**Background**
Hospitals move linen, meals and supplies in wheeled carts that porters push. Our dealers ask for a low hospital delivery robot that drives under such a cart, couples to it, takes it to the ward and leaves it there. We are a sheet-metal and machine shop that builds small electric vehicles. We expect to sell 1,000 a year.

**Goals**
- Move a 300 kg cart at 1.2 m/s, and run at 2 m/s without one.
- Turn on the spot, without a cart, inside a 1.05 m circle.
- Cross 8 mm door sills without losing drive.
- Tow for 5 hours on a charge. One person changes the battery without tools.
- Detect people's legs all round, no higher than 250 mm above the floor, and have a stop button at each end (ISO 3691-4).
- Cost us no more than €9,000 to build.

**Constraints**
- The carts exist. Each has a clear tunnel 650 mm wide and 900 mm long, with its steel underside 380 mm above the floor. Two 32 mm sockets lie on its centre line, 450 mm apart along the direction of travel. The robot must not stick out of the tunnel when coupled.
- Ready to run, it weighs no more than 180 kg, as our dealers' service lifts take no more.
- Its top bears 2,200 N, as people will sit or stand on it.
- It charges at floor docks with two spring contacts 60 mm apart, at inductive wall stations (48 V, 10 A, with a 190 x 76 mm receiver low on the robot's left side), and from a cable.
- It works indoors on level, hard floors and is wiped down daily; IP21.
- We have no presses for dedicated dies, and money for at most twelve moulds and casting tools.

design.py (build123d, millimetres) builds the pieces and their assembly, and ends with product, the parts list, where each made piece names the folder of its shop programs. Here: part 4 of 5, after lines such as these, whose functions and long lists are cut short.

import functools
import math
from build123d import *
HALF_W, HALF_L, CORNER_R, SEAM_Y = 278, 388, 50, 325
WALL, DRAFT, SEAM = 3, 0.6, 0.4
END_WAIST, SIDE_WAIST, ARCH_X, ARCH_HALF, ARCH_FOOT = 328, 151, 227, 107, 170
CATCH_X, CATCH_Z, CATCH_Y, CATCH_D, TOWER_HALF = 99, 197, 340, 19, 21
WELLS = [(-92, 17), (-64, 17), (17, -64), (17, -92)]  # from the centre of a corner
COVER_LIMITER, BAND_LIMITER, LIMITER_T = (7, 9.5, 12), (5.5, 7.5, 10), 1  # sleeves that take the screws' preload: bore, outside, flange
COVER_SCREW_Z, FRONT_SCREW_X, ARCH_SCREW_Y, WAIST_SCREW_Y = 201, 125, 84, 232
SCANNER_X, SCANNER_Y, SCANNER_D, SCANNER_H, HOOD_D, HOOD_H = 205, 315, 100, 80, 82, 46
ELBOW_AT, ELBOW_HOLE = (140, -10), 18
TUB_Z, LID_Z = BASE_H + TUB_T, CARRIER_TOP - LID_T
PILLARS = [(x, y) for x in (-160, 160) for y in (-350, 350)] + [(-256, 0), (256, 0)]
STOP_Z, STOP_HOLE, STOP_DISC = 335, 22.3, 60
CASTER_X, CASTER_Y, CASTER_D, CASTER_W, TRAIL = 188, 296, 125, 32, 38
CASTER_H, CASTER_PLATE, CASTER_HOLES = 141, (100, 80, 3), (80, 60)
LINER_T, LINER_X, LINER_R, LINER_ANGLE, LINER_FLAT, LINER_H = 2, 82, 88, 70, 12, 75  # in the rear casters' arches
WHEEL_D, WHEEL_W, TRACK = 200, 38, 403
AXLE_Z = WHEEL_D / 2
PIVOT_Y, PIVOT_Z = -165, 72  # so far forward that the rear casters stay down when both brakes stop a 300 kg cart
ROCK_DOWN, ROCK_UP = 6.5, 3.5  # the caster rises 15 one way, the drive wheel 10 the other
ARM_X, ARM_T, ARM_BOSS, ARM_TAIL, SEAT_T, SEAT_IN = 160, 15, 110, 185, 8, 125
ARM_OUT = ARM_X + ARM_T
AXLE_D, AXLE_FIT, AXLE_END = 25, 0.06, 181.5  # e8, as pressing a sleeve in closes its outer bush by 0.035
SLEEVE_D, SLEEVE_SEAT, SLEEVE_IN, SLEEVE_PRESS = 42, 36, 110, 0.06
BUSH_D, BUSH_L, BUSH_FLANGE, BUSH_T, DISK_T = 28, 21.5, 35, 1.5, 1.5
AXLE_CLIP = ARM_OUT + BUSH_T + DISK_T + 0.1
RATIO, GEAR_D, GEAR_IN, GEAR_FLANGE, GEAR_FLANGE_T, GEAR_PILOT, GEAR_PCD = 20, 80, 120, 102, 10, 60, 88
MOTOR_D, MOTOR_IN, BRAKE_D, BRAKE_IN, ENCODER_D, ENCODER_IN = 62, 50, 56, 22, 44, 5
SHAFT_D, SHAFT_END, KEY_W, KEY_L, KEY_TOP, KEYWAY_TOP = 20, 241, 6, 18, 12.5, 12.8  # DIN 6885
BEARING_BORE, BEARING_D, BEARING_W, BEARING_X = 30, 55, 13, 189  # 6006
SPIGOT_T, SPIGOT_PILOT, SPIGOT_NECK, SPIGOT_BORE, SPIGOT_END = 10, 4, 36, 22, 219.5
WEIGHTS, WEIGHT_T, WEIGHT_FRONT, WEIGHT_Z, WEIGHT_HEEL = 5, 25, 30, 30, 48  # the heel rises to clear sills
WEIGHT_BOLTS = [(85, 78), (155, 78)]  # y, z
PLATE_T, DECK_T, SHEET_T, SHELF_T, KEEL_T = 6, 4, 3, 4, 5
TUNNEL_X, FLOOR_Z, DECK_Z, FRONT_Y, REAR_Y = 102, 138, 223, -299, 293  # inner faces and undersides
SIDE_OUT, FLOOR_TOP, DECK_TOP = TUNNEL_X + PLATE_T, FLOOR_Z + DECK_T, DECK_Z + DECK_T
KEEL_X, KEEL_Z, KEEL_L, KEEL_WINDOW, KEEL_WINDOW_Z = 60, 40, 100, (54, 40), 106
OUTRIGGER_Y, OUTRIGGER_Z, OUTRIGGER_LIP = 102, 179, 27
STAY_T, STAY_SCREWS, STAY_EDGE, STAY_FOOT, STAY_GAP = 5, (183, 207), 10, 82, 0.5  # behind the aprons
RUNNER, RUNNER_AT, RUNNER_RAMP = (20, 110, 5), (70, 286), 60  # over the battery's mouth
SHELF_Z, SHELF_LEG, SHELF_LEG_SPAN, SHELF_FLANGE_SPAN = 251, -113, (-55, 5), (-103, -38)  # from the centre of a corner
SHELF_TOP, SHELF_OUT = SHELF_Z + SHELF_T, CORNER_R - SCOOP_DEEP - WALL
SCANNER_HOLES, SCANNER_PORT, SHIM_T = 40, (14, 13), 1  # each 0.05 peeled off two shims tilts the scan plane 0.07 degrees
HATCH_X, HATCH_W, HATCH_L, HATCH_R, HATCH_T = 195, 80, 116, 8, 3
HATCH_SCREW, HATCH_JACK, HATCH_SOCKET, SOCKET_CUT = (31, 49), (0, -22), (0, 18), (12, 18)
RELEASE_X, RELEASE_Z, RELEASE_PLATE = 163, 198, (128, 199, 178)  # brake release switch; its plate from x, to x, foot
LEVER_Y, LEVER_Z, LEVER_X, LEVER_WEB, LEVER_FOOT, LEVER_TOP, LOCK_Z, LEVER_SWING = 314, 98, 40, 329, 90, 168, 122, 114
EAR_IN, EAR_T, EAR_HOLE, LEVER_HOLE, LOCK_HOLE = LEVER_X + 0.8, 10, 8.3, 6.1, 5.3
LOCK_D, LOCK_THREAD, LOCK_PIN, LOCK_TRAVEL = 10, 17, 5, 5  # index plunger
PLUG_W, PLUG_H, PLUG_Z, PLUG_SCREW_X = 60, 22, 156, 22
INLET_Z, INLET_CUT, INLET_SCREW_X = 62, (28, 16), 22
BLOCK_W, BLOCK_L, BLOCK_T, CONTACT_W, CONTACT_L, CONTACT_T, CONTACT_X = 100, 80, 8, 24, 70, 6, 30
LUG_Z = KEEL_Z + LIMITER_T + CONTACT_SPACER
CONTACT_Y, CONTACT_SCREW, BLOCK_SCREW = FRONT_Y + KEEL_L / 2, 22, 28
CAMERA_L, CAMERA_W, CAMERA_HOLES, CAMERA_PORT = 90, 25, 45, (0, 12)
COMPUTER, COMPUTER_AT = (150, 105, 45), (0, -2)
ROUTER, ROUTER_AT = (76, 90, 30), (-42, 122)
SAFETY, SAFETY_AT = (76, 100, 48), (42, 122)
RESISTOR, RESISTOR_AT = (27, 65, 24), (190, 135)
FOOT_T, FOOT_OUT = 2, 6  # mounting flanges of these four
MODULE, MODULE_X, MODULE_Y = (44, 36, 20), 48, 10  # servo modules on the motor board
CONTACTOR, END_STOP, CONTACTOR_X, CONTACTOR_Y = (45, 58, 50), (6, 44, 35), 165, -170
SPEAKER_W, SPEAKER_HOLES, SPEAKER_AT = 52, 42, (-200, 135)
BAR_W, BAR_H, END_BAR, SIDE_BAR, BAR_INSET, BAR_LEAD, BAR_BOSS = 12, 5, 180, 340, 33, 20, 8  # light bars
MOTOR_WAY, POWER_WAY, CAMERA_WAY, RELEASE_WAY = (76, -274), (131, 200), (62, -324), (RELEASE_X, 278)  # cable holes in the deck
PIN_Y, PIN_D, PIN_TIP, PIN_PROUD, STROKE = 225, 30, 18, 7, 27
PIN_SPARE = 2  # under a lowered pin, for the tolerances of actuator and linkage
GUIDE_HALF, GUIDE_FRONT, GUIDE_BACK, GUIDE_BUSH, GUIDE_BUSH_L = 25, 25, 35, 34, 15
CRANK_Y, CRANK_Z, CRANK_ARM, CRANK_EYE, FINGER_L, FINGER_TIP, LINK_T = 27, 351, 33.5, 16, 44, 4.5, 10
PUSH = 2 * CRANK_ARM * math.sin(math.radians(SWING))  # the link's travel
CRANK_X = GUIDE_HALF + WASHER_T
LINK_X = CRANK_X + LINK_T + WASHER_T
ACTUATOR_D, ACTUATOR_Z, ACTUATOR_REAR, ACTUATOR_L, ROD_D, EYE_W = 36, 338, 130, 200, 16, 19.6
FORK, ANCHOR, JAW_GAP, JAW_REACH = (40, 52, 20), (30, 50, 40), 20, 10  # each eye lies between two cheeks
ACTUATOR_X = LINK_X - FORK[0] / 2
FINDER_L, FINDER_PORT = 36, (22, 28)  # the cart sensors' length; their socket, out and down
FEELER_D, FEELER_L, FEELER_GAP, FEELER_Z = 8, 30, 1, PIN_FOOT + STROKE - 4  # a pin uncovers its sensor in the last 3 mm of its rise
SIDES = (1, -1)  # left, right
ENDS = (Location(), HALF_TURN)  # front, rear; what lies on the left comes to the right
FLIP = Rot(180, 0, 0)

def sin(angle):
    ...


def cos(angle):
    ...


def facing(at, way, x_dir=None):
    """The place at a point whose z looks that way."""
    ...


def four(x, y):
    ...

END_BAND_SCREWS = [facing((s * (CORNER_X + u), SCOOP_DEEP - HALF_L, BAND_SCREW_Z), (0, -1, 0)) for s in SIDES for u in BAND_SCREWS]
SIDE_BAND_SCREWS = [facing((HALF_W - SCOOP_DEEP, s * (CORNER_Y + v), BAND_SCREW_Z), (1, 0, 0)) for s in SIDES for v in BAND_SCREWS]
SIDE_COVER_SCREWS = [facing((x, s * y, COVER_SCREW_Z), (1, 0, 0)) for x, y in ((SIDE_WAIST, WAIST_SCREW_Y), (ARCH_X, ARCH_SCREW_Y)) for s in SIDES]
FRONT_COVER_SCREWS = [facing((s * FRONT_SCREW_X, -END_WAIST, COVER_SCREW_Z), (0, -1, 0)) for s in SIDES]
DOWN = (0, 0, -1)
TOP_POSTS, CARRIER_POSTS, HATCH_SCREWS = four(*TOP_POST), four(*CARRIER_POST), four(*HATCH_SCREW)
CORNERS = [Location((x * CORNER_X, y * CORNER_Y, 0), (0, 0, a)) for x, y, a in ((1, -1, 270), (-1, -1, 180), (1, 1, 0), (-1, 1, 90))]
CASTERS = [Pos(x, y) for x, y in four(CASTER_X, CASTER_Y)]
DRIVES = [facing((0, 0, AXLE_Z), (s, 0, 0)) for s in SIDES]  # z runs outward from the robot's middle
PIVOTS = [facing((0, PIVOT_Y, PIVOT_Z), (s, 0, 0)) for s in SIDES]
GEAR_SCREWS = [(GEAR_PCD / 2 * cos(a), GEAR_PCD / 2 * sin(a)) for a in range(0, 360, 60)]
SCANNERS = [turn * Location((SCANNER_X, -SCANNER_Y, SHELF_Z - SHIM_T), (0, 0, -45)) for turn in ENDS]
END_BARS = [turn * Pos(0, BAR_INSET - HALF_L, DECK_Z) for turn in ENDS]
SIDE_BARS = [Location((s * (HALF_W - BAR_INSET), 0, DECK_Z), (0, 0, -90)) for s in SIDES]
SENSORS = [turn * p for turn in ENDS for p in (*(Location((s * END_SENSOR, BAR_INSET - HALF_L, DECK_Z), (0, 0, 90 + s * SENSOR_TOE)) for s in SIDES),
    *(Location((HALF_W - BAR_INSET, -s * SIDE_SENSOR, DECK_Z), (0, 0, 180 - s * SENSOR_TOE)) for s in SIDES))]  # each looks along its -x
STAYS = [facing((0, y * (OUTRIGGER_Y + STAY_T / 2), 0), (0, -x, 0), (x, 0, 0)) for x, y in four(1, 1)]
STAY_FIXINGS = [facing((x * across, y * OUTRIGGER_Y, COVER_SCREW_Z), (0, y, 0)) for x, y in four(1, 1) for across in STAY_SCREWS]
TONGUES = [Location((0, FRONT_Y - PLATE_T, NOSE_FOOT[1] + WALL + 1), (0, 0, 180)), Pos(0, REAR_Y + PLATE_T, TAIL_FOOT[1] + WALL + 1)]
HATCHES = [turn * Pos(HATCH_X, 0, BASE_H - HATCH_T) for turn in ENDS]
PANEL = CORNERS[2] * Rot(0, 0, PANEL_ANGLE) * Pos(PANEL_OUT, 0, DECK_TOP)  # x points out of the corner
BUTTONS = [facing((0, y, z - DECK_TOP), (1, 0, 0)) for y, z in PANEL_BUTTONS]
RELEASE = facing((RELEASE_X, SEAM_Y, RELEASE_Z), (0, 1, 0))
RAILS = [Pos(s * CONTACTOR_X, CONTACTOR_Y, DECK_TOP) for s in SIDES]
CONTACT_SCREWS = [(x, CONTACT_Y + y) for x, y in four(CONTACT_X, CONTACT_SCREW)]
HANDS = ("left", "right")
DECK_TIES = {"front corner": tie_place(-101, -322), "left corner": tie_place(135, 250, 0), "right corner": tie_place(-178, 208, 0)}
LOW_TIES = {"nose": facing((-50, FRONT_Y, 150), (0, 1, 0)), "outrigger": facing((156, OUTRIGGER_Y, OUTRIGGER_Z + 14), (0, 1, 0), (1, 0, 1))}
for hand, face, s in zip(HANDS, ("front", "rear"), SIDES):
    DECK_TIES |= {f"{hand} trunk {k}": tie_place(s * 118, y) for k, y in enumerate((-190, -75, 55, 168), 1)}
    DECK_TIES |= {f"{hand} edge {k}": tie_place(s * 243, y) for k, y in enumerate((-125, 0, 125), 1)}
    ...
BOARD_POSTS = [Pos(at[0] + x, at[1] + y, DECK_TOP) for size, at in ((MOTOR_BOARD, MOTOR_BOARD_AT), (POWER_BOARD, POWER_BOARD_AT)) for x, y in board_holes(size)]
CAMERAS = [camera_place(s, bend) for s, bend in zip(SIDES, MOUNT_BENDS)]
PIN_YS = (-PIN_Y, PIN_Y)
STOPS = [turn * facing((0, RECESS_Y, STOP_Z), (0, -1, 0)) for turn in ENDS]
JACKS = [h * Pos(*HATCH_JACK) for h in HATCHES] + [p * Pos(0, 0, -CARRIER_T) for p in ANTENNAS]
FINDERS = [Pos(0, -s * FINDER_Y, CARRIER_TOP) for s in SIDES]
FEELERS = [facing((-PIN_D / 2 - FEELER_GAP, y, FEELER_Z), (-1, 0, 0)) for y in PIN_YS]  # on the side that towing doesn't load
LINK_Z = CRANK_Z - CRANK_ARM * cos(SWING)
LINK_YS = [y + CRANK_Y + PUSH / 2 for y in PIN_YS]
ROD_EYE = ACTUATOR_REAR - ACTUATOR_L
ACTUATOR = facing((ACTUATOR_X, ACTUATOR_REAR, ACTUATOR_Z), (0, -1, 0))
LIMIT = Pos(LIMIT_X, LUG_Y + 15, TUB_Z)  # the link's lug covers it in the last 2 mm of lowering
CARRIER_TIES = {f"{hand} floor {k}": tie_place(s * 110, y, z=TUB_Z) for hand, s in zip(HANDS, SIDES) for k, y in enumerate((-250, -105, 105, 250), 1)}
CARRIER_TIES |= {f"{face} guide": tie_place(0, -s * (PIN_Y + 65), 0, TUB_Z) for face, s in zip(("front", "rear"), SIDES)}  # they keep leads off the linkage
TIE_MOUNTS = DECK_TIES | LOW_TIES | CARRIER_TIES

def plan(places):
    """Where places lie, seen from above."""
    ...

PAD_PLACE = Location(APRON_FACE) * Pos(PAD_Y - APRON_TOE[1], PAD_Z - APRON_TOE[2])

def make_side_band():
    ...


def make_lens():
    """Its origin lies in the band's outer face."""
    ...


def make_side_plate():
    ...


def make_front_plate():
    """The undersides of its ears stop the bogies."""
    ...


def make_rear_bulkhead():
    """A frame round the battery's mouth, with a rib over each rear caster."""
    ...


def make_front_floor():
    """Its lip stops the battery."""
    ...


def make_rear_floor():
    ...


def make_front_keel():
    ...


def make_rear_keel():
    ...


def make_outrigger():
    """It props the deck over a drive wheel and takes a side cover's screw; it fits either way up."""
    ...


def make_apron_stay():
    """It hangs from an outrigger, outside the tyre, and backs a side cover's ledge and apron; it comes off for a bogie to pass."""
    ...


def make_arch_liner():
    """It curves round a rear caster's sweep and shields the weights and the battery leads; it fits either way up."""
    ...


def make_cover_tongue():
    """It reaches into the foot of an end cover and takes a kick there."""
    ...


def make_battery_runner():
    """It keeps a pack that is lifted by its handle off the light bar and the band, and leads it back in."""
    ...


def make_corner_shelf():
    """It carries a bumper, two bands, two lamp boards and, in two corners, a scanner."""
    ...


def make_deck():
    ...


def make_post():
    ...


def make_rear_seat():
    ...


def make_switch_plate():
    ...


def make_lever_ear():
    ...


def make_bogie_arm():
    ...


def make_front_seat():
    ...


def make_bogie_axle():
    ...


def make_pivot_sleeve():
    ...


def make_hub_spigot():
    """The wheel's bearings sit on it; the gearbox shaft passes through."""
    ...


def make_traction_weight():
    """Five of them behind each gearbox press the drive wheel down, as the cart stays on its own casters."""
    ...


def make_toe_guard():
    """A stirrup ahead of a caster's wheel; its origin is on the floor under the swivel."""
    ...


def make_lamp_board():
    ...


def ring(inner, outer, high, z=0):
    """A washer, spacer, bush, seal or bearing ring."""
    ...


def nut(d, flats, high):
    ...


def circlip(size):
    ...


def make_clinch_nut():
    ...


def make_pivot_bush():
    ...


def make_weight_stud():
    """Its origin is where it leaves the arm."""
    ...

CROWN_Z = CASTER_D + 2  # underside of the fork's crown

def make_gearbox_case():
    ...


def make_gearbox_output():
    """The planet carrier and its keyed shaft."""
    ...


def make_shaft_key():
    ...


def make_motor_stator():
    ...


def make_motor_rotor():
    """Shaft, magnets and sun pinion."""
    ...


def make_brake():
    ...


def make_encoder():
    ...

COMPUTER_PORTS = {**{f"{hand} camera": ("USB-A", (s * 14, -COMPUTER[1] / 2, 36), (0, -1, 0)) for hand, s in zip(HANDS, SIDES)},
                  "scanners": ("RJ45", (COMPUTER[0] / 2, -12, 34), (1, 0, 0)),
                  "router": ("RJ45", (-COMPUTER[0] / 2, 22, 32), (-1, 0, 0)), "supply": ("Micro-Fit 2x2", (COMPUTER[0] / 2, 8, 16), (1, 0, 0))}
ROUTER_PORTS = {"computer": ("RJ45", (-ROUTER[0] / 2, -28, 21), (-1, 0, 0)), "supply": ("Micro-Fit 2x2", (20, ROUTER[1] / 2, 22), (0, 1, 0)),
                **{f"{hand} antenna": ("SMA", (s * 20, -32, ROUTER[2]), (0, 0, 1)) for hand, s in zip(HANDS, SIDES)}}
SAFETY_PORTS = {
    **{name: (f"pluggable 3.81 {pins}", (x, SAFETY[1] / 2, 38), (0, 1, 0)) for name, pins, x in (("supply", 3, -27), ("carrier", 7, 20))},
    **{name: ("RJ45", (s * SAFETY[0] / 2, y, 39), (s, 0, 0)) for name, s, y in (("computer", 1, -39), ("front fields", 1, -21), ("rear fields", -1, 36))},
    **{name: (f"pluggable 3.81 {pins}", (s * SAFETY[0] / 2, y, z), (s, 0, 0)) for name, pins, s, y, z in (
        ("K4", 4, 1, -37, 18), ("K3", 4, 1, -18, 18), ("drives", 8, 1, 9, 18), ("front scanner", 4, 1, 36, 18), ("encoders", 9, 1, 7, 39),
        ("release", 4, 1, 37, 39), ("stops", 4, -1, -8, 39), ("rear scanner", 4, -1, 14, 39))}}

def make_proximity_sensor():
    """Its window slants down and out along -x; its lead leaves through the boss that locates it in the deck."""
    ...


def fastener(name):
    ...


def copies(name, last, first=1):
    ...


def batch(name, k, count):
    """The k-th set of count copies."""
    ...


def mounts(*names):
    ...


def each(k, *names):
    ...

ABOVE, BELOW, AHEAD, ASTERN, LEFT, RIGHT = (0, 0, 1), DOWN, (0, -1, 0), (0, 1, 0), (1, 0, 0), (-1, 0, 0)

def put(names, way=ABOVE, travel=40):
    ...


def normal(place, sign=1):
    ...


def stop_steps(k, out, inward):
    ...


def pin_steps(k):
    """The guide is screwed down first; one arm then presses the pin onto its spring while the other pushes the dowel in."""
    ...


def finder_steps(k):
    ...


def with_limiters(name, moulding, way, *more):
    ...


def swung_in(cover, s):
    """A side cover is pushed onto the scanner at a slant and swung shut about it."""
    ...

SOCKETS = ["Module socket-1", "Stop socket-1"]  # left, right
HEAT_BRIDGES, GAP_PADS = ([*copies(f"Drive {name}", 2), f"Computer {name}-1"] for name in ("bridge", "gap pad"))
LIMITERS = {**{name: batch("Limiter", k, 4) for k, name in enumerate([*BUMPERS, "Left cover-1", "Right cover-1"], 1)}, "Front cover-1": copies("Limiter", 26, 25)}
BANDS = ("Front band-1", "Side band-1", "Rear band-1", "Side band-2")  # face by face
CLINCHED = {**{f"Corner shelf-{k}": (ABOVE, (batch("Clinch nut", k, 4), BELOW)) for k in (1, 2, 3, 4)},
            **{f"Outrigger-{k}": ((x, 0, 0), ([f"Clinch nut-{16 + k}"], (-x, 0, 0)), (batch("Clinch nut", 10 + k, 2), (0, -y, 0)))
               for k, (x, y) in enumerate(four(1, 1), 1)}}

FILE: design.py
CARRIER_STEPS = [
    {"group": "carrier", "steps": [
        {"put": ["Carrier floor-1"]}, put("Carrier end wall-1", AHEAD), put("Carrier end wall-2", ASTERN), put("Carrier side wall-1", LEFT),
        put("Carrier side wall-2", RIGHT),
        *(put(batch(name, k, count), way) for k, way in ((1, LEFT), (2, RIGHT)) for name, count in (("Seam strap", 2), ("Strap screw", 4))),
        *stop_steps(1, AHEAD, ASTERN), *stop_steps(2, ASTERN, AHEAD), *pin_steps(1), *pin_steps(2), put("Actuator anchor-1", ABOVE, 60),
        put(copies("Guide screw", 10, 9), BELOW), put(["Actuator-1", "Actuator rod-1"], ABOVE, 60),
        {"group": "link", "steps": [{"put": ["Link-1"]}, put("Link fork-1", RIGHT), put(copies("Fork screw", 2), LEFT)]},
        put(copies("Pivot washer", 4, 3), LEFT), {"put": ["@link"], "path": [[0, -25, 0], [10, 0, 0], [0, 0, 60]]},
        put(copies("Pivot screw", 4, 3), LEFT), put("Eye screw-1", RIGHT, 60), put("Eye nut-1", LEFT),
        put("Anchor screw-1", RIGHT, 50), put("Eye nut-2", LEFT),
        put(copies("Board standoff", len(BOARD_POSTS) + 4, len(BOARD_POSTS) + 1) + ["Limit sensor-1"], ABOVE, 60),
        put(["Carrier board-1", *mounts(*CARRIER_TIES)], ABOVE, 60), put(copies("Carrier screw", 6)),
        *(put(f"{name}-{k}", way, 60) for k in range(1, len(PILLARS) + 1) for name, way in (("Pillar", ABOVE), ("Pillar screw", BELOW)))]},
    put("@carrier"), put(copies("Carrier bolt", 4), ABOVE, 80),
    {"group": "lid", "steps": [{"put": ["Carrier deck-1"]}, put(copies("Wiper", 2), BELOW), *finder_steps(1), *finder_steps(2)]}, put("@lid"), put(copies("Deck screw", 6)),
]
COVER_STEPS = [
    put(copies("Side standoff", 2), LEFT), put(copies("Side standoff", 4, 3), RIGHT), put(copies("Front standoff", 2), AHEAD),
    with_limiters("left cover", "Left cover-1", LEFT, put(["Charging receiver-1", "Receiver elbow-1"], normal(PAD_PLACE)),
                  put(copies("Connector screw", 6, 3), normal(PAD_PLACE, -1))),
    swung_in("@left cover", 1), put(batch("Cover screw", 1, 4), LEFT, 20),
    with_limiters("right cover", "Right cover-1", RIGHT), swung_in("@right cover", -1), put(batch("Cover screw", 2, 4), RIGHT, 20),
    with_limiters("front cover", "Front cover-1", AHEAD), put("@front cover", AHEAD, 80), put(copies("Cover screw", 10, 9), AHEAD, 20),
    {"group": "rear cover", "steps": [{"put": ["Rear cover-1"]}, put(each(1, "Catch", "Catch spring"), AHEAD), put(each(2, "Catch", "Catch spring"), AHEAD),
                                      put(copies("Catch bezel", 2), ASTERN)]}, put("@rear cover", ASTERN, 80),
]

# ---------------------------------------------------------------- bodies and joints
X_AXIS, Z_AXIS = [1, 0, 0], [0, 0, 1]
CASTER_NAMES, PIN_NAMES = ("front left", "front right", "rear left", "rear right"), ("front", "rear")
WHEEL_TORQUE, WHEEL_PEAK, WHEEL_SPEED = 24, 60, 1146  # 1.27 Nm (3.2 peak) x 20 x 0.94 up to 1.57 m/s; 2 m/s without a cart, at 19 Nm


def joint(name, kind, on, at, axis=X_AXIS, **more):
    return {"name": name, "type": kind, "on": on, "moves": name, "at": list(at), "axis": list(axis), **more}


BODIES, JOINTS = {"frame": ["Deck-1"]}, []
for k, (hand, s) in enumerate(zip(HANDS, SIDES), 1):
    BODIES[f"{hand} bogie"] = each(k, "Bogie arm", "Front seat", "Pivot sleeve", "Hub spigot", "Hub circlip", "Caster plate", "Gearbox case", "Shaft seal",
                                   "Motor stator", "Brake", "Encoder") + [
        name for piece, count in (("Pivot bush", 2), ("Motor bearing", 2), ("Hub bearing inner ring", 2), ("Gearbox screw", 6), ("Caster screw", 4),
                                  ("Traction weight", WEIGHTS), ("Weight stud", 2), ("Weight nut", 2)) for name in batch(piece, k, count)]
    BODIES[f"{hand} wheel"] = each(k, "Wheel rim", "Tyre", "Drive ring", "Gearbox output", "Shaft key") + batch("Hub bearing outer ring", k,
        2) + batch("Ring screw", k, 6)
    BODIES[f"{hand} rotor"] = each(k, "Motor rotor", "Brake disc", "Encoder disc")
    JOINTS += [joint(f"{hand} bogie", "hinge", "frame", (s * ARM_X, PIVOT_Y, PIVOT_Z), range=[-ROCK_DOWN, ROCK_UP]),
               joint(f"{hand} wheel", "hinge", f"{hand} bogie", (s * TRACK / 2, 0, AXLE_Z)), joint(f"{hand} rotor", "hinge", f"{hand} bogie", (s * GEAR_IN, 0, AXLE_Z))]
for k, (name, on, (x, y)) in enumerate(zip(CASTER_NAMES, ("left bogie", "right bogie", "frame", "frame"), plan(CASTERS)), 1):
    BODIES[f"{name} swivel"] = each(k, "Caster fork", "Toe guard", "Caster axle bolt", "Caster axle nut") + batch("Guard screw", k, 2)
    BODIES[f"{name} caster"] = each(k, "Caster wheel", "Caster tread")
    JOINTS += [joint(f"{name} swivel", "hinge", on, (x, y, CROWN_Z), Z_AXIS), joint(f"{name} caster", "hinge", f"{name} swivel", (x, y + TRAIL, CASTER_D / 2))]
for k, (name, y, stop) in enumerate(zip(PIN_NAMES, PIN_YS, STOPS), 1):
    BODIES[f"{name} pin"], BODIES[f"{name} crank"], BODIES[f"{name} stop"] = each(k, "Cart pin", "Pin dowel"), [f"Bell crank-{k}", f"Pivot screw-{k + 2}",
        f"Pivot washer-{k + 2}"], [f"Stop head-{k}"]
    JOINTS += [joint(f"{name} pin", "slide", "frame", (0, y, LID_Z), Z_AXIS, range=[-PIN_SPARE, STROKE]),
               joint(f"{name} crank", "hinge", "frame", (CRANK_X, y + CRANK_Y, CRANK_Z)),
               joint(f"{name} stop", "slide", "frame", stop.position, normal(stop, -1), range=[0, 5])]
BODIES |= {"link": ["Link-1", "Link fork-1", *copies("Fork screw", 2), "Eye screw-1", "Eye nut-1"],
           "actuator": ["Actuator-1"], "pin lift": ["Actuator rod-1"], "lock pin": ["Lock pin-1"],
           "battery lever": ["Battery lever-1", "Battery connector-1", "Main fuse-1", *copies("Connector screw", 2), *copies("Pivot screw", 6, 5), *copies("Lever nut", 2)],
           "rear cover": ["Rear cover-1", *copies("Catch", 2), *copies("Catch spring", 2), *copies("Catch bezel", 2)]}
JOINTS += [joint("link", "hinge", "front crank", (LINK_X, LINK_YS[0], LINK_Z)), joint("actuator", "hinge", "frame", ACTUATOR.position),
           joint("pin lift", "slide", "actuator", (ACTUATOR_X, ROD_EYE, ACTUATOR_Z), AHEAD, range=[0, PUSH]),
           joint("rear cover", "slide", "frame", (0, CATCH_Y, CATCH_Z), ASTERN, range=[0, 120], loose=True),  # latched until both buttons are pressed
           joint("lock pin", "slide", "frame", (LEVER_X, LEVER_Y, LOCK_Z), range=[0, LOCK_TRAVEL]),
           joint("battery lever", "hinge", "frame", (0, LEVER_Y, LEVER_Z), range=[-LEVER_SWING, 0], after={"rear cover": 120, "lock pin": LOCK_TRAVEL},
                 holds_by=["Lock pin-1", "Battery lever-1"])]
WELDS = [
    *((plate, other) for plate in copies("Side plate", 2) for other in ("Rear floor-1", "Front floor-1", "Front plate-1", "Rear bulkhead-1", "Deck-1")),
    *((f"Rear seat-{k}", other) for k in (1, 2) for other in (f"Side plate-{k}", "Rear bulkhead-1")),
    ("Front keel-1", "Front plate-1"), ("Front keel-1", "Front floor-1"), ("Rear keel-1", "Rear bulkhead-1"), ("Rear keel-1", "Rear floor-1"),
    ("Cover tongue-1", "Front plate-1"), ("Cover tongue-2", "Rear bulkhead-1"), *((runner, "Deck-1") for runner in copies("Battery runner", 2)),
    *((name, "Rear bulkhead-1") for name in copies("Lever ear", 2) + copies("Arch liner", 2)), *((f"Outrigger-{k}", f"Side plate-{2 - k % 2}") for k in (1, 2, 3, 4)),
    *((name, "Deck-1") for name in ["Front plate-1", "Rear bulkhead-1", "Switch plate-1", *copies("Outrigger", 4), *copies("Post", 8), *copies("Corner shelf", 4)]),
    *(each(k, "Front seat", "Bogie arm") for k in (1, 2)), *((wall, "Carrier floor-1") for wall in copies("Carrier end wall", 2) + copies("Carrier side wall", 2)),
]  # MIG fillets; TIG on the carrier's aluminium

PRESSED = [*(pair for k in (1, 2) for pair in (each(k, "Pivot sleeve", "Bogie arm"), each(k, "Guide bush", "Pin guide"))),
           *((name, moulding) for moulding, names in LIMITERS.items() for name in names),
           *((name, band) for k, band in enumerate(BANDS, 1) for name in batch("Band limiter", k, 4)),
           *((name, "Contact block-1") for name in copies("Contact sleeve", 6)), ("Main fuse-1", "Battery connector-1"),
           *((name, sheet) for sheet, (_, *sets) in CLINCHED.items() for names, _ in sets for name in names),
           *((f"Pivot bush-{k}", f"Pivot sleeve-{(k + 1) // 2}") for k in (1, 2, 3, 4)),
           *((f"Hub bearing outer ring-{k}", f"Wheel rim-{(k + 1) // 2}") for k in (1, 2, 3, 4))]
GLUED = [*((lens, band) for k, band in enumerate(BANDS, 1) for lens in batch("Lens", k, 2)), *(each(k, "Pin dowel", "Cart pin") for k in (1, 2)),
         *((name, "Deck-1") for name in copies("End light bar", 2) + copies("Side light bar", 2) + mounts(*DECK_TIES)),
         *zip(GAP_PADS, HEAT_BRIDGES), *((name, "Carrier deck-1") for name in copies("Cart sensor", 2)),
         *((name, "Carrier floor-1") for name in mounts(*CARRIER_TIES)), *zip(mounts(*LOW_TIES), ["Front plate-1", "Outrigger-3", *["Front keel-1", "Rear floor-1"] * 2])]
SNAPPED = [*((name, f"Mounting rail-{k}") for k in (1, 2) for name in [f"Contactor-{k}", *batch("End stop", k, 2)]),
           *((name, "Rear keel-1") for name in copies("Keel grommet", 2)), ("Bulkhead grommet-1", "Rear bulkhead-1"),
           *zip(SOCKETS, copies("Compartment cover", 2)), *((name, "Deck-1") for name in copies("Large grommet", 4) + copies("Small grommet", 3))]
JOINS = [[*pair, how] for how, pairs in (("weld", WELDS), ("press", PRESSED), ("glue", GLUED), ("snap", SNAPPED),
    ("overmould", [each(k, "Tyre", "Wheel rim") for k in (1, 2)])) for pair in pairs]


# ---------------------------------------------------------------- wiring
# Rails
#   48 V, 20 A     battery, through the 25 A fuse on its connector. The key closes the pack's enable loop; the pack then precharges the bus and closes
#                  its main switch. With the key off or the lever down nothing is live. A pack that has cut out wakes on a charger's voltage.
#                  Dock contacts and socket each feed the bus through a 25 A fuse and an ideal diode, so neither is ever live from inside; the receiver
#                  through a 15 A fuse. The pack reports current and temperature by CAN, and opens its charge switch when hot, cold or full.
#                  The AWG12 silicone leads bear 38 A, and 30 A in a bundle. Above 56.8 V a chopper puts the braking resistor (690 W) across the bus.
#   24 V, 5 A      power board, switched by the start button: computer, router and safety controller, which feeds the scanners and the contactors' coils
#   24 V safe, 2 A safety controller, off at a stop: carrier board
#   24 V, 1 A and 5 V, 1 A   motor board: brakes; Hall sensors and encoders
#   5 V, 4 A       power board: four fused chains of lamps, light bars and proximity sensors, and the loudspeaker
# Loads
#   wheel motors   a servo module each (15 A, 30 A peak) on the motor board, through contactors K4 (left) and K3 (right): drive harnesses
#   brakes         a switch each on the motor board, and the release switch's transistor, all in series with the safety controller's permit: drive harnesses
#   brake release switch   two channels to the safety controller, which lifts the brakes only with the contactors open, no stop pressed and under 0.3 m/s
#   Hall sensors   the servo modules: drive harnesses
#   encoders       the servo modules, and by a cable of their own the safety controller: drive harnesses, left harness
#   contactors     coil and mirror contact to the safety controller: left harness
#   pin actuator and cart sensors   carrier board: the carrier's harnesses
#   limit sensor (both pins down) and pin sensors (each pin up)   carrier board, and wired on to the safety controller: left harness
#   stop buttons   two channels in series through both buttons to the safety controller: stop harness, right harness
#   scanners       supply, two outputs and safe Ethernet each to the safety controller, which passes their scans on to the computer
#   cameras        USB to the computer
# The safety controller picks the scanners' fields by the encoders' speed and direction and by the pins' state, and stops the robot above 0.3 m/s while
# the pins move. On a stop (category 1) it cuts the carrier's supply and drops RAMP, so that the motors brake; at standstill, or at once if the encoders
# show no slowing, it takes the torque off and drops both contactors and the brakes. With the pins up the drives speed up and slow down at 1 m/s2 at most.
# Sockets of the boards: plug, place on the board (and angle), nets from pin 1. Power plugs that fit each other's sockets may be swapped without harm.
POWER_PLUGS = {
    "J1": ("XT60", (58, -44, 90), "GND +48V"), "J2": ("XT60", (-40, -44, 90), "GND +48V"), "J3": ("XT60 female", (-58, -44, 90), "GND DOCK"),
    "J4": ("XT60 female", (-76, -44, 90), "GND INLET"), "J5": ("XT30", (76, -44, 90), "GND PAD"),
    "J6": ("Micro-Fit 2x2", (26, -46), "+24V CANH GND CANL"), "J7": ("Micro-Fit 2x1", (-20, -46), "+24V GND"),
    "J8": ("JST VH 3", (11, -46), "+24V RESET GND"), "J9": ("JST XH 3", (69, 2), "CANH CANL GND"), "J10": ("Mini-Fit 2x1", (86, -14), "+48V DUMP"),
    "J11": ("JST XH 8", (86, 32, 90), "KEY_A KEY_B START GND HALT GND RESET +24V"), "J12": ("JST XH 4", (86, 10, 90), "KEY_A KEY_B CANH CANL"),
    **{f"J{12 + k}": ("JST GH 4", at, f"LAMP{k} GND DATA{k} NEAR{k}") for k, at in enumerate([(-84, 28), (68, 30), (64, 52), (-84, 44)], 1)},
    "J17": ("JST XH 2", (-66, 40), "SPK_A SPK_B"),
}
MOTOR_PLUGS = {"J1": ("XT60", (-74, 36), "GND +48V"), "J2": ("JST XH 3", (28, 40), "CANH CANL GND"),
               "J3": ("JST XH 8", (74, 36), "STO1 STO2 RAMP BRAKES RELEASE GND CANH CANL"),
               "J12": ("JST XH 9", (0, 22, 90), "AP_L AN_L BP_L BN_L AP_R AN_R BP_R BN_R GND")}
for first, s, tag in ((4, 1, "L"), (8, -1, "R")):
    MOTOR_PLUGS |= {f"J{first + k}": (plug, (s * x, y), nets.replace("#", tag)) for k, (plug, x, y, nets) in enumerate([
        ("pluggable 5.08 3", MODULE_X, 38, "U_# V_# W_#"), ("JST XH 5", 74, -42, "+5V GND HA_# HB_# HC_#"), ("JST XH 2", 58, -42, "+24V BRAKE_#"),
        ("JST XH 6", 40, -42, "+5V GND AP_# AN_# BP_# BN_#")])}
CARRIER_NETS = "SAFE24 GND CANH CANL DOWN UP1 UP2"
CARRIER_PLUGS = {"J1": ("Micro-Fit 2x4", (29, 20), CARRIER_NETS), "J2": ("Micro-Fit 2x1", (-18, 42), "LIFT_A LIFT_B"),
                 **{f"J{k}": ("JST XH 3", at, f"+24V GND {net}")
                    for k, (at, net) in enumerate([((-20, -46), "DOWN"), ((-4, -46), "UP1"), ((16, -46), "CART1"), ((14, 46), "CART2"), ((-2, 46), "UP2")], 3)}}
LAMP_PLUGS = {"J1": ("JST GH 4", (-11, -6), "+5V GND DIN NEAR"), "J2": ("JST GH 4", (11, -6), "+5V GND DOUT NEAR"), "J3": ("JST GH 3", (0, -6), "+5V GND NEAR")}
PLUGS = {"Power board": POWER_PLUGS, "Motor board": MOTOR_PLUGS, "Carrier board": CARRIER_PLUGS, "Lamp board": LAMP_PLUGS}
UNITS = {"Computer": (COMPUTER_AT, COMPUTER_PORTS), "Router": (ROUTER_AT, ROUTER_PORTS), "Safety controller": (SAFETY_AT, SAFETY_PORTS)}
READY_MADE = {"USB cable": 3.6, "slim Cat6 screened patch cable": 4, "RG178 coax": 1.8}  # diameters
USB, ETHERNET, COAX = READY_MADE
HEAVY, PHASE, SUPPLY, SIGNAL, FINE, CONTROL, SENSOR_CABLE = "AWG12 silicone", "AWG16 silicone", "AWG20", "AWG22", "AWG26", "4x0.25 cable", "3x0.14 cable"
CORE_COLOURS = ("white", "brown", "green", "yellow", "grey", "pink", "blue", "violet", "orange")
ON_DECK, IN_CARRIER = "Compartment screw-1", "Carrier bolt-1"  # the steps after which harnesses are laid
TERMINAL_Z, TERMINAL_PITCH, TIE_LIFT = 32, 9, (7, 10.5)
DRIVE_LEAD = (-116, 116)  # y, z: where a gearmotor's cables pass under the floor


def plug(board, ref, k=1):
    return {"board": f"{board}-{k}", "ref": ref, "keyed": "numbered sleeve"}


def end(on, by, place, at, out, **more):
    """A wire's end at a point of a piece that stands at that place."""
    mouth = place * facing(at, out)
    return {"on": on, "by": by, "at": list(mouth.position), "out": list(normal(mouth)), "row": list(Plane(mouth).x_dir), **more}


def port(unit, name):
    at, ports = UNITS[unit]
    return end(f"{unit}-1", ports[name][0], Pos(*at, DECK_TOP), *ports[name][1:], keyed="coding key" if "pluggable" in ports[name][0] else "numbered sleeve")


def terminals(k, across, face):
    """Screw terminals on a contactor's front (-1) or rear (1) face."""
    return end(f"Contactor-{k}", "ferrule", RAILS[k - 1], (SIDES[k - 1] * across * TERMINAL_PITCH, face * CONTACTOR[1] / 2, TERMINAL_Z), (0, face, 0),
               pitch=TERMINAL_PITCH)


def control_terminals(k):
    """A contactor's coil, and under it the mirror contact."""
    coil = terminals(k, 1.5, 1)
    x, y, z = coil["at"]
    return coil | {"at": [x, y, z - 4], "pins": {str(n): [x + dx, y, z - 4 - dz] for n, (dx, dz) in enumerate(four(TERMINAL_PITCH / 2, 4), 1)}}


def scanner_plug(k, s):
    return end(f"Scanner-{k}", "M8 4", SCANNERS[k - 1], (-SCANNER_D / 2, s * SCANNER_PORT[0], -SCANNER_PORT[1]), RIGHT, keyed="A and D coding")


def tie(name):
    """A bundle lies on its mount's bridge; trunks and those under the deck are the thick ones."""
    seat = Plane(TIE_MOUNTS[name]).offset(TIE_LIFT["trunk" in name or name in LOW_TIES])
    return {"tie": mounts(name)[0], "at": list(seat.origin), "along": list(seat.y_dir)}


def harness(name, ends, runs, links, holds=None, after=ON_DECK):
    """links: from, to, kind of wire or cable, amps, and the nets if neither end is on a board."""
    def nets_at(key):
        return PLUGS[ends[key]["board"][:-2]][ends[key]["ref"]][2].split() if "board" in ends[key] else []

    wires, cables = [], []
    for start, finish, kind, amps, *named in links:
        b, *pins = finish.split(":")  # "sensor:1:3:4" names its pins
        a, *skipped = start.split("+")  # "J11+4" begins at its fifth pin
        first = int(*skipped)
        if kind in READY_MADE:
            cables.append({"kind": kind, "d": READY_MADE[kind], "from": a, "to": b, "amps": amps})
            continue
        near = named[0].split() if named else nets_at(a)
        cores = [[net if net == far else f"{net}>{far}", str(first + k), pins[k - 1] if pins else str(k),
                  "black" if net == "GND" else "red" if net[0] == "+" or amps > 12 else CORE_COLOURS[k - 1], amps]
                 for k, (net, far) in enumerate(zip(near, nets_at(b) or near), 1)]
        if "cable" in kind:
            cables.append({"kind": kind, "from": a, "to": b, "cores": cores})
        else:
            wires += [[net, f"{a}.{i}", f"{b}.{j}", f"{kind} {colour}", amps] for net, i, j, colour, _ in cores]
    passed = [stop for run in runs for stop in (run["via"] if isinstance(run, dict) else run) if isinstance(stop, str)]
    return {"name": name, "after": after, "ends": ends, "holds": {key: tie(key) for key in passed if key in TIE_MOUNTS} | (holds or {}), "runs": runs,
            "wires": wires, "cables": cables}


def lead(name, a, b, way, *link, **more):
    """A harness without branches."""
    return harness(name, {"a": a, "b": b}, [["a", *way, "b"]], [("a", "b", *link)], **more)


def sleeved(*via):
    return {"via": list(via), "cover": "braid"}


def power(ref):
    return plug("Power board", ref)


def down_to_keel(s):
    x, y = POWER_WAY
    return [(s * 105, 208, 286), (s * x, y, 245), (s * x, y, 190), (s * 124, 205, 140), f"{HANDS[s < 0]} tunnel"]


def drive_harnesses(k, hand, s):
    """Four cables leave the gearmotor, run forward over the bogie's axle and rise through the deck."""
    (x, y), refs = MOTOR_WAY, [f"J{4 * k + n}" for n in range(4)]
    outlets = {"motor": ("Motor stator", 88, MOTOR_D), "Hall": ("Motor stator", 66, MOTOR_D), "brake": ("Brake", 38, BRAKE_D), "encoder": ("Encoder", 15, ENCODER_D)}
    ends = {name: end(f"{piece}-{k}", "lead", Location(), (s * across, -d / 2, AXLE_Z), AHEAD) for name, (piece, across, d) in outlets.items()}
    ends |= {"contactor": terminals(k, -1, -1), **{ref: plug("Motor board", ref) for ref in refs[1:]}}
    keel, holds = f"{hand} keel", {"fork": {"at": [s * x, y, DECK_TOP + 12], "along": Z_AXIS}}
    runs = [["motor", 200, (s * 84, *DRIVE_LEAD), keel], ["Hall", 200, (s * 68, *DRIVE_LEAD), keel], ["brake", 205, (s * 52, *DRIVE_LEAD), keel],
            ["encoder", 215, (s * 38, *DRIVE_LEAD), keel],
            sleeved(keel, 185, (s * 74, -258, 122), (s * x, y, 190), "fork"), ["fork", 150, (s * 105, -262, 280), (s * 150, -235, 264), "contactor"],
            ["fork", 105, (s * 75, -243, 278), refs[1]], ["fork", 110, (s * 67, -243, 278), refs[2]], ["fork", 120, (s * 58, -243, 282), refs[3]]]
    links = [("contactor", "motor", PHASE, 10, "U V W"), (refs[1], "Hall", "5x0.14 robot cable", 0.05), (refs[2], "brake", "2x0.25 robot cable", 0.35),
             (refs[3], "encoder", "6x0.14 screened robot cable", 0.1)]
    return [harness(f"{hand} drive", ends, runs, links, holds),
            lead(f"{hand} phases", plug("Motor board", refs[0]), terminals(k, -1, 1), [160, (s * 72, -120, 284), (s * 128, -100, 268)], PHASE, 10)]


def lamp_harnesses(face, first, last, link, bar, outlet, tail):
    """The feed comes to the first lamp of a face, goes on to the other, and ends at the light bar."""
    return [lead(f"{face} lamps", plug("Lamp board", "J2", first), plug("Lamp board", "J1", last), link, FINE, 0.8),
            lead(f"{face} bar", plug("Lamp board", "J2", last), end(bar, "lead", *outlet, ABOVE), tail, FINE, 0.6, "+5V GND DOUT")]


def stop_terminals(k):
    y = (STOPS[k - 1] * Pos(0, 0, -32)).position.Y
    return end(f"Stop contacts-{k}", "ferrule", Location(), (-19, y, STOP_Z), RIGHT,
               pins={str(n): [-19, y + dy, STOP_Z + dz] for n, (dy, dz) in enumerate(four(6, 5), 1)})


def module_socket(k, way):
    return end(SOCKETS[k - 1], ("Micro-Fit 2x4", "Micro-Fit 2x2")[k - 1], HATCHES[k - 1], (*HATCH_SOCKET, HATCH_T + 2 if way == ABOVE else -12), way, row=ASTERN)


def jack(k, outer=False):
    return end(f"Antenna jack-{k}", "SMA", JACKS[k - 1], (0, 0, 10 if outer else -5), ABOVE if outer else BELOW)


def cart_sensor(k):
    """IEC 60947-5-2: 1 is plus, 3 is 0 V, 4 the output."""
    return end(f"Cart sensor-{k}", "M5 4", FINDERS[k - 1], (FINDER_PORT[0], 0, -FINDER_PORT[1]), LEFT)


def pin_sensor(k):
    return end(f"Pin sensor-{k}", "lead", FEELERS[k - 1], (0, 0, FEELER_L), ABOVE)


HARNESSES = [
    harness("battery", {"J1": power("J1"), "J12": power("J12"), "pack": end("Battery connector-1", "lead", Location(), (0, LEVER_Y + 2, PLUG_Z - PLUG_H / 2), BELOW)},
            [["J1", 270, *down_to_keel(1)], {"via": ["J12", 260, (100, 255, 275), (128, 208, 245), (128, 207, 190), (122, 210, 140), "left tunnel"], "cover": "twisted"},
             sleeved("left tunnel", 200, (58, 230, 112), (12, 250, 95), (0, 296, 104), "pack")],
            [("J1", "pack", HEAVY, 20), ("J12", "pack:3:4:5:6", "AWG24 silicone", 0.05)]),
    lead("charging socket", power("J4"), end("Charging socket-1", "solder", Location(), (0, REAR_Y - 10, INLET_Z), AHEAD, pitch=12),
         [255, *down_to_keel(-1), 150, (-58, 230, 112), (-12, 240, 78)], HEAVY, 20),
    lead("charging receiver", power("J5"), end("Receiver elbow-1", "XT30", PAD_PLACE, (*ELBOW_AT, -WALL - 2), BELOW, exit=ASTERN, row=Z_AXIS),
         [245, (105, 205, 278), (136, 194, 240), (136, 182, 203), (128, 132, 212), "outrigger", 205, (195, 118, 156), (238, 128, 120), (244, 118, 70)], PHASE, 10),
    lead("braking resistor", power("J10"), end("Braking resistor-1", "lead", Pos(*RESISTOR_AT, DECK_TOP), (0, RESISTOR[1] / 2, RESISTOR[2] / 2), ASTERN),
         [170, (112, 238, 282), (172, 208, 250)], PHASE, 2),  # 12 A for a second at a time
    harness("left", {**{ref: power(ref) for ref in ("J6", "J9")}, "computer": port("Computer", "supply"), "socket": module_socket(1, BELOW),
                     **{name: port("Safety controller", name) for name in ("drives", "encoders", "K4", "K3", "front scanner", "front fields", "carrier")},
                     "bus": plug("Motor board", "J2"), "permit": plug("Motor board", "J3"), "speeds": plug("Motor board", "J12"),
                     "left coil": control_terminals(1), "right coil": control_terminals(2), "scanner": scanner_plug(1, -1), "scanner data": scanner_plug(1, 1)},
            [["J6", 145, (55, 204, 278), (100, 196, 252), "left trunk 4", 120, "left trunk 3", 135, "left trunk 2", 120, "left trunk 1", 90, "scanner"],
             ["left trunk 1", 80, "scanner data"],
             ["carrier", 110, (92, 206, 262), "left trunk 4"], ["J9", 145, (84, 240, 282), (108, 205, 250), "left trunk 4"],
             ["drives", 95, "left trunk 3"], ["K4", 55, "left trunk 3"], ["K3", 65, "left trunk 3"], ["front scanner", 125, "left trunk 3"],
             ["encoders", 100, "left trunk 3"], ["front fields", 210, (142, 60, 262), (125, -20, 244), "left trunk 2"],
             ["left trunk 3", 70, "computer"], ["left trunk 3", 125, (140, 20, 240), (185, 18, 250), "socket"],
             ["left trunk 2", 140, (90, -104, 250), (45, -112, 272), "bus"], ["left trunk 2", 115, (100, -118, 276), "permit"],
             ["left trunk 2", 190, (90, -108, 262), (25, -116, 284), "speeds"],
             ["left trunk 2", 105, (165, -105, 250), "left coil"],
             ["left trunk 2", 75, (100, -98, 234), "left middle", 125, "right middle", 150, (-118, -100, 254), (-168, -108, 256), "right coil"]],
            [("J6", "computer", "4x0.34 twisted-pair cable", 1.3), ("J9", "bus", "3x0.14 screened cable", 0.05), ("carrier", "socket", "7x0.34 twisted-pair cable", 2, CARRIER_NETS),
             ("permit", "drives", "8x0.14 twisted-pair cable", 0.05), ("speeds", "encoders", "9x0.14 twisted-pair cable", 0.02),
             ("K4", "left coil", SIGNAL, 0.13, "K4 GND TEST_K4 OPEN_K4"), ("K3", "right coil", SIGNAL, 0.13, "K3 GND TEST_K3 OPEN_K3"),
             ("front scanner", "scanner", CONTROL, 0.2, "+24V OSSD1 GND OSSD2"), ("front fields", "scanner data", ETHERNET, 0.05)]),
    harness("right", {**{ref: power(ref) for ref in ("J2", "J3", "J13")}, "drives": plug("Motor board", "J1"), "stops": port("Safety controller", "stops"),
                      "socket": module_socket(2, BELOW), "lamp": plug("Lamp board", "J1", 2),
                      **{pole: end(f"Contact screw-{k}", "ring M5", Location(), (x, y, LUG_Z), (-x, 0, 0), row=Z_AXIS)
                         for k, (pole, (x, y)) in enumerate(zip(("minus", "plus"), CONTACT_SCREWS), 1)}},
            [["J2", 140, (-66, 200, 286), (-108, 196, 255), "right trunk 4", 120, "right trunk 3", 135, "right trunk 2", 120, "right trunk 1", 140,
              "front corner", 93, (-114, -352, 236), (-148, -352, 240), "lamp"],
             ["J3", 130, (-78, 204, 287), (-110, 198, 255), "right trunk 4"], ["J13", 145, (-96, 275, 256), (-104, 225, 240), "right trunk 4"],
             ["stops", 170, (-95, 112, 266), "right trunk 3"], ["right trunk 3", 150, (-138, 0, 240), (-178, -18, 248), "socket"],
             ["right trunk 2", 125, (-112, -112, 262), (-92, -128, 288), "drives"],
             ["right trunk 1", 220, (-104, -238, 262), (-84, -276, 240), (-76, -280, 200), "nose", 136, (-30, -272, 95), (0, -271, 66), "minus"],
             ["nose", 131, (-22, -272, 95), (-2, -271, 68), "plus"]],
            [("J2", "drives", HEAVY, 17), ("J3", "minus", HEAVY, 20, "GND"), ("J3+1", "plus", HEAVY, 20, "DOCK"), ("J13", "lamp", FINE, 0.8),
             ("stops", "socket", CONTROL, 0.02, "TEST_A STOP_A TEST_B STOP_B")]),
    harness("panel", {**{ref: power(ref) for ref in ("J11", "J14")}, "lamp": plug("Lamp board", "J1", 4), "safety": port("Safety controller", "release"),
                      "release": end("Release switch-1", "ferrule", RELEASE, (0, 0, -34), BELOW, pitch=4),
                      **{name: end(piece, "solder", PANEL * place, (0, 0, -18), BELOW, pitch=4)
                         for name, piece, place in zip(("key", "start", "halt", "reset"), ["Key switch-1", *copies("Push button", 3)], BUTTONS)}},
            [["J11", 95, (104, 275, 262), (112, 254, 240), "left corner", 100, "fork", 60, "key"], ["fork", 60, "start"],
             ["J11", 135, (110, 300, 268), "shelf", 55, "halt"], ["shelf", 55, "reset"],
             ["safety", 135, (114, 185, 268), (108, 232, 246), "left corner"], ["J14", 115, (92, 283, 268), (108, 255, 245), "left corner"],
             ["left corner", 130, "lamp"],
             ["left corner", 100, (158, 264, 242), (*RELEASE_WAY, 222), (RELEASE_X, 276, 206), "release"]],
            [("J11", "key", FINE, 0.01, "KEY_A KEY_B"), ("J11+2", "start", FINE, 0.01, "START GND"), ("J11+4", "halt", FINE, 0.01, "HALT GND"),
             ("J11+6", "reset", SIGNAL, 0.01, "RESET +24V"),
             ("safety", "release", SIGNAL, 0.02, "TEST_NO FREED TEST_NC BRAKED"), ("J14", "lamp", FINE, 1)],
            {"fork": {"at": [200, 315, DECK_TOP + 5], "along": [1, 1, 0]},
             "shelf": {"by": "tape", "on": "Corner shelf-3", "at": [200, 322, SHELF_TOP + 2], "along": [2, 1, 0]}}),
    harness("sound", {"J16": power("J16"), "J17": power("J17"), "lamp": plug("Lamp board", "J1", 7),
                      "speaker": end("Loudspeaker-1", "solder", Pos(*SPEAKER_AT, DECK_TOP), (0, 19, 18), ASTERN, pitch=5)},
            [["J16", 165, (-112, 270, 264), (-152, 216, 250), "right corner", 125, (-238, 215, 238), (-245, 245, 238), "lamp"],
             ["J17", 175, (-108, 266, 266), (-150, 214, 252), "right corner"], ["right corner", 70, (-196, 195, 238), "speaker"]],
            [("J16", "lamp", FINE, 1), ("J17", "speaker", SIGNAL, 0.5)]),
    lead("rear lamp feed", power("J15"), plug("Lamp board", "J1", 6), [133, (80, 335, 255), (114, 353, 238), (148, 353, 240)], FINE, 0.8),
    lead("router supply", power("J7"), port("Router", "supply"), [60, (-21, 203, 270)], SUPPLY, 0.2),
    lead("safety supply", power("J8"), port("Safety controller", "supply"), [55, (14, 205, 275)], SUPPLY, 2.7),
    lead("network", port("Computer", "router"), port("Router", "computer"), [120, (-136, 57, 257)], ETHERNET, 0.05),
    lead("scans", port("Safety controller", "computer"), port("Computer", "scanners"), [160, (148, 36, 274)], ETHERNET, 0.05),
    lead("rear scanner data", port("Safety controller", "rear fields"), scanner_plug(2, 1), [195, (-80, 168, 268), (-135, 205, 262)], ETHERNET, 0.05),
    lead("rear scanner", port("Safety controller", "rear scanner"), scanner_plug(2, -1), [220, (-70, 150, 266), (-104, 215, 258)], CONTROL, 0.2, "+24V OSSD1 GND OSSD2"),
    lead("left antenna", port("Router", "left antenna"), jack(1), [105, (-8, 75, 286), "tape", 190, (135, 20, 268), (175, -20, 255)], COAX, 0.01,
         holds={"tape": {"by": "tape", "on": "Computer-1", "at": [55, 52, 262], "along": X_AXIS}}),
    lead("right antenna", port("Router", "right antenna"), jack(2), [185, (-82, 80, 287), (-135, 42, 274), (-176, 22, 256)], COAX, 0.01),
    lead("carrier supply", plug("Carrier board", "J1"), module_socket(1, ABOVE), [100, (165, 22, 353)], SIGNAL, 2, after=IN_CARRIER),
    lead("actuator", plug("Carrier board", "J2"), end("Actuator-1", "lead", Pos(ACTUATOR.position), (ACTUATOR_D / 2 * cos(35), -30, ACTUATOR_D / 2 * sin(35)),
        LEFT), [105, (85, 75, 353)], "AWG20 silicone", 1.5, after=IN_CARRIER),
    lead("pins down", plug("Carrier board", "J3"), end("Limit sensor-1", "lead", LIMIT, (11, 0, 32), LEFT), [70, (86, -62, 348)], SENSOR_CABLE, 0.02, after=IN_CARRIER),
    harness("front sensors", {**{ref: plug("Carrier board", ref) for ref in ("J4", "J5")}, "sensor": cart_sensor(1), "pin": pin_sensor(1)},
            [["J5", 90, (122, -56, 346), "left floor 2", 150, "left floor 1", 125, (90, -282, 338), "sensor"],
             ["J4", 88, (106, -56, 346), "left floor 2"],
             ["left floor 1", 135, (90, -284, 315), "front guide", 145, (-50, -283, 315), (-78, -248, 322), "pin"]],
            [("J5", "sensor:1:3:4", SENSOR_CABLE, 0.02), ("J4", "pin", SENSOR_CABLE, 0.02)], after=IN_CARRIER),
    harness("carrier", {**{ref: plug("Carrier board", ref) for ref in ("J6", "J7")}, "sensor": cart_sensor(2), "pin": pin_sensor(2),
                        "jack": jack(1, True), "antenna": jack(4)},
            [["J6", 85, (122, 64, 346), "left floor 3", 150, "left floor 4", 125, (90, 282, 338), "sensor"],
             ["J7", 82, (108, 64, 346), "left floor 3"],
             ["left floor 4", 135, (90, 284, 315), "rear guide", 145, (-50, 283, 315), (-78, 248, 322), "pin"],
             ["jack", 185, (182, -6, 346), (150, 50, 340), "left floor 3"], ["left floor 4", 130, (60, 305, 335), "antenna"]],
            [("J6", "sensor:1:3:4", SENSOR_CABLE, 0.02), ("J7", "pin", SENSOR_CABLE, 0.02), ("jack", "antenna", COAX, 0.01)], after=IN_CARRIER),
    harness("stop", {"socket": module_socket(2, ABOVE), "front": stop_terminals(1), "rear": stop_terminals(2), "jack": jack(2, True), "antenna": jack(3)},
            [["socket", 145, (-175, -38, 334), "right floor 2", 150, "right floor 1", 150, (-80, -325, 328), "front"],
             sleeved("right floor 2", 220, "right floor 3", 150, "right floor 4", 150, (-80, 325, 328), "rear"),
             ["jack", 185, (-178, 8, 346), (-130, -45, 326), "right floor 2"], ["right floor 1", 130, (-60, -305, 340), "antenna"]],
            [("jack", "antenna", COAX, 0.01)], after=IN_CARRIER)
    | {"wires": [[f"{net}_{channel}", f"{a}.{n + i}", f"{b}.{n + j}", f"{SIGNAL} {colour}", 0.02] for channel, n, colour in (("A", 0, "yellow"), ("B", 2, "orange"))
                 for net, a, i, b, j in (("TEST", "socket", 1, "front", 1), ("CHAIN", "front", 2, "rear", 1), ("STOP", "rear", 2, "socket", 2))]},
]
for k, (hand, s) in enumerate(zip(HANDS, SIDES), 1):
    face, (x, y) = PIN_NAMES[k - 1], CAMERA_WAY
    HARNESSES += drive_harnesses(k, hand, s)
    HARNESSES += lamp_harnesses(face, 4 * k - 2, 4 * k - 3,
                                [132, (-s * 120, -s * 350, 240), (-s * 70, -s * 346, 236), f"{face} edge 1", 53, f"{face} edge 2", 132, (s * 70, -s * 346, 236),
                                 (s * 120, -s * 350, 240)], f"End light bar-{k}", (END_BARS[k - 1], (END_BAR / 2 - BAR_LEAD, 0, DECK_T + FOOT_T)),
                                [113, (s * 143, -s * 355, 244), (s * 85, -s * 355, 242)])
    HARNESSES += lamp_harnesses(hand, *((4, 3), (7, 8))[k - 1],
                                [150, (s * 243, 222, 242), f"{hand} edge 3", 130, (s * 249, 84, 235), f"{hand} edge 2", 130, (s * 249, -84, 235),
                                 f"{hand} edge 1", 150, (s * 243, -222, 242)],
                                f"Side light bar-{k}", (SIDE_BARS[k - 1], (SIDE_BAR / 2 - BAR_LEAD, 0, DECK_T)), [135, (s * 245, -222, 246), (s * 245, -165, 242)])
    HARNESSES.append(lead(f"{hand} camera", port("Computer", f"{hand} camera"),
                          end(f"Camera-{k}", "USB-C", CAMERAS[k - 1], (CAMERA_PORT[0], CAMERA_W / 2, CAMERA_PORT[1]), ASTERN),
                          [190, (s * 15, -190, 264), f"{hand} camera", 240, (s * 40, -298, 256), (s * (x - 3), y + 5, 228), (s * 42, y + 8, 185),
                           (s * 33, y + 2, 145)], USB, 0.6))
HARNESSES += [lead(f"proximity {k}", plug("Lamp board", "J3", k), end(f"Proximity sensor-{k}", "lead", place, (0, 0, DECK_T), ABOVE), [length], FINE, 0.02)
              for k, (place, length) in enumerate(zip(SENSORS, (50, 50, 55, 55) * 2), 1)]

if __name__ == "__main__":
    side_plate, outrigger, shelf, post, ear = make_side_plate(), make_outrigger(), make_corner_shelf(), make_post(), make_lever_ear()
    rear_seat, front_seat, arm, weight, guard = make_rear_seat(), make_front_seat(), make_bogie_arm(), make_traction_weight(), make_toe_guard()
    lens, side_band, lamp_board, sensor = make_lens(), make_side_band(), make_lamp_board(), make_proximity_sensor()
    caster_axles = [c * facing((0, TRAIL, CASTER_D / 2), LEFT) for c in CASTERS]
    seats = [c * Location((0, 0, CASTER_H + SEAT_T / 2), (0, 180 * (k % 2), 0)) for k, c in enumerate(CASTERS)]
    hub_bearings = [p * Pos(0, 0, BEARING_X + k * BEARING_W) for p in DRIVES for k in (0, 1)]
    pivot_screws = [facing((GUIDE_HALF, y + CRANK_Y, CRANK_Z), LEFT) for y in PIN_YS] + [facing((CRANK_X + LINK_T, y, LINK_Z), LEFT) for y in LINK_YS]
    lever_screws = [facing((s * LEVER_X, LEVER_Y, LEVER_Z), (s, 0, 0)) for s in SIDES]
    eye_screws = [facing((ACTUATOR_X + size[0] / 2, y, ACTUATOR_Z), RIGHT) for size, y in ((FORK, ROD_EYE), (ANCHOR, ACTUATOR_REAR))]
    bumper_screws = [c * Pos(x, y, SHELF_TOP + WALL) for c in CORNERS for x, y in WELLS]
    cover_screws = [turn * p for turn in ENDS for p in SIDE_COVER_SCREWS] + FRONT_COVER_SCREWS
    band_screws = [turn * p for turn in ENDS for p in END_BAND_SCREWS + SIDE_BAND_SCREWS]
    clinch_nuts = [c * facing((x, y, SHELF_Z), DOWN) for c in CORNERS for x, y in WELLS] + [
        facing((x * (ARCH_X - WALL - SHEET_T), y * ARCH_SCREW_Y, COVER_SCREW_Z), (-x, 0, 0)) for x, y in four(1, 1)] + [
        p * Pos(0, 0, -SHEET_T) * FLIP for p in STAY_FIXINGS]
    on_limiter, lock = Pos(0, 0, LIMITER_T), facing((EAR_IN + LOCK_THREAD, LEVER_Y, LOCK_Z), LEFT)
    stops = [p * Pos(0, 0, 1) for p in STOPS]
    inlet, connector = facing((0, REAR_Y + PLATE_T, INLET_Z), ASTERN), facing((0, LEVER_WEB, PLUG_Z), ASTERN)
    block_z = KEEL_Z - BLOCK_T

    def lengthwise(x, t, s=1):
        """The place of a plate, t thick, that lies along the robot from x outward on side s."""
        return Location(Plane.YZ.offset(min(s * x, s * (x + t))))

    assembly = Compound(children=[
        Pos(0, 0, DECK_Z) * make_deck(),  # Deck-1
        *[lengthwise(TUNNEL_X, PLATE_T, s) * side_plate for s in SIDES],  # Side plate
        facing((0, FRONT_Y, 0), AHEAD) * make_front_plate(),  # Front plate-1
        facing((0, REAR_Y + PLATE_T, 0), AHEAD) * make_rear_bulkhead(),  # Rear bulkhead-1
        Pos(0, 0, FLOOR_Z) * make_front_floor(),  # Front floor-1
        Pos(0, 0, FLOOR_Z) * make_rear_floor(),  # Rear floor-1
        Pos(0, CONTACT_Y, KEEL_Z) * make_front_keel(),  # Front keel-1
        Pos(0, REAR_Y - KEEL_L / 2, KEEL_Z) * make_rear_keel(),  # Rear keel-1
        *[facing((x * SIDE_OUT, y * OUTRIGGER_Y, COVER_SCREW_Z), (0, -y, 0), (x, 0, 0)) * outrigger for x, y in four(1, 1)],  # Outrigger
        *[c * Pos(0, 0, SHELF_Z) * shelf for c in CORNERS],  # Corner shelf
        *[Pos(x, y, DECK_TOP) * post for x, y in TOP_POSTS + CARRIER_POSTS],  # Post
        *[p * rear_seat for p in seats[2:]],  # Rear seat
        facing((0, SEAM_Y, 0), AHEAD) * make_switch_plate(),  # Switch plate-1
        *[lengthwise(EAR_IN, EAR_T, s) * ear for s in SIDES],  # Lever ear
        *[p * make_cover_tongue() for p in TONGUES],  # Cover tongue
        *[facing((s * (LINER_X - LINER_T), REAR_Y, KEEL_Z + LINER_H / 2), (s, 0, 0), AHEAD) * make_arch_liner() for s in SIDES],  # Arch liner
        *[Pos(s * RUNNER_AT[0], RUNNER_AT[1], DECK_Z - RUNNER[2] / 2) * make_battery_runner() for s in SIDES],  # Battery runner
        *[p * make_apron_stay() for p in STAYS],  # Apron stay
        *[p * Pos(0, 0, STAY_T) * fastener("Stay screw") for p in STAY_FIXINGS],  # Stay screw
        *[p * make_clinch_nut() for p in clinch_nuts],  # Clinch nut
        PIVOTS[0] * make_bogie_axle(),  # Bogie axle-1

        *[p * Pos(0, 0, ARM_OUT + BUSH_T + 0.1) * ring(AXLE_D + 0.1, BUSH_FLANGE, DISK_T) for p in PIVOTS],  # Spacer disk
        *[p * Pos(0, 0, AXLE_CLIP) * circlip(AXLE_D) for p in PIVOTS],  # Axle circlip
        *[lengthwise(ARM_X, ARM_T, s) * arm for s in SIDES],  # Bogie arm
        *[p * front_seat for p in seats[:2]],  # Front seat
        *[p * make_pivot_sleeve() for p in PIVOTS],  # Pivot sleeve
        *[p * end * make_pivot_bush() for p in PIVOTS for end in (Pos(0, 0, ARM_OUT), Pos(0, 0, SLEEVE_IN) * FLIP)],  # Pivot bush
        *[lengthwise(ARM_X - (k + 1) * WEIGHT_T, WEIGHT_T, s) * weight for s in SIDES for k in range(WEIGHTS)],  # Traction weight
        *[facing((s * ARM_X, y, z), (-s, 0, 0)) * make_weight_stud() for s in SIDES for y, z in WEIGHT_BOLTS],  # Weight stud
        *[facing((s * (ARM_X - WEIGHTS * WEIGHT_T), y, z), (-s, 0, 0)) * nut(10, 17, 10) for s in SIDES for y, z in WEIGHT_BOLTS],  # Weight nut
        *[p * make_gearbox_case() for p in DRIVES],  # Gearbox case
        *[p * make_gearbox_output() for p in DRIVES],  # Gearbox output
        *[p * make_shaft_key() for p in DRIVES],  # Shaft key
        *[p * Pos(0, 0, ARM_OUT - SPIGOT_PILOT - 7) * ring(SHAFT_D, 35, 6) for p in DRIVES],  # Shaft seal
        *[p * make_motor_stator() for p in DRIVES],  # Motor stator
        *[p * Pos(0, 0, z) * ring(12, 28, 8) for p in DRIVES for z in (MOTOR_IN, GEAR_IN - 8)],  # Motor bearing
        *[p * make_motor_rotor() for p in DRIVES],  # Motor rotor
        *[p * make_brake() for p in DRIVES],  # Brake
        *[p * Pos(0, 0, MOTOR_IN - 7) * ring(8, 46, 4) for p in DRIVES],  # Brake disc
        *[p * make_encoder() for p in DRIVES],  # Encoder
        *[p * Pos(0, 0, ENCODER_IN + 8) * ring(8, 30, 3) for p in DRIVES],  # Encoder disc
        *[p * make_hub_spigot() for p in DRIVES],  # Hub spigot
        *[p * Pos(x, y, ARM_OUT + SPIGOT_T) * fastener("Gearbox screw") for p in DRIVES for x, y in GEAR_SCREWS],  # Gearbox screw
        *[p * ring(BEARING_BORE, 42.4, BEARING_W) for p in hub_bearings],  # Hub bearing inner ring
        *[p * ring(42.5, BEARING_D, BEARING_W) for p in hub_bearings],  # Hub bearing outer ring
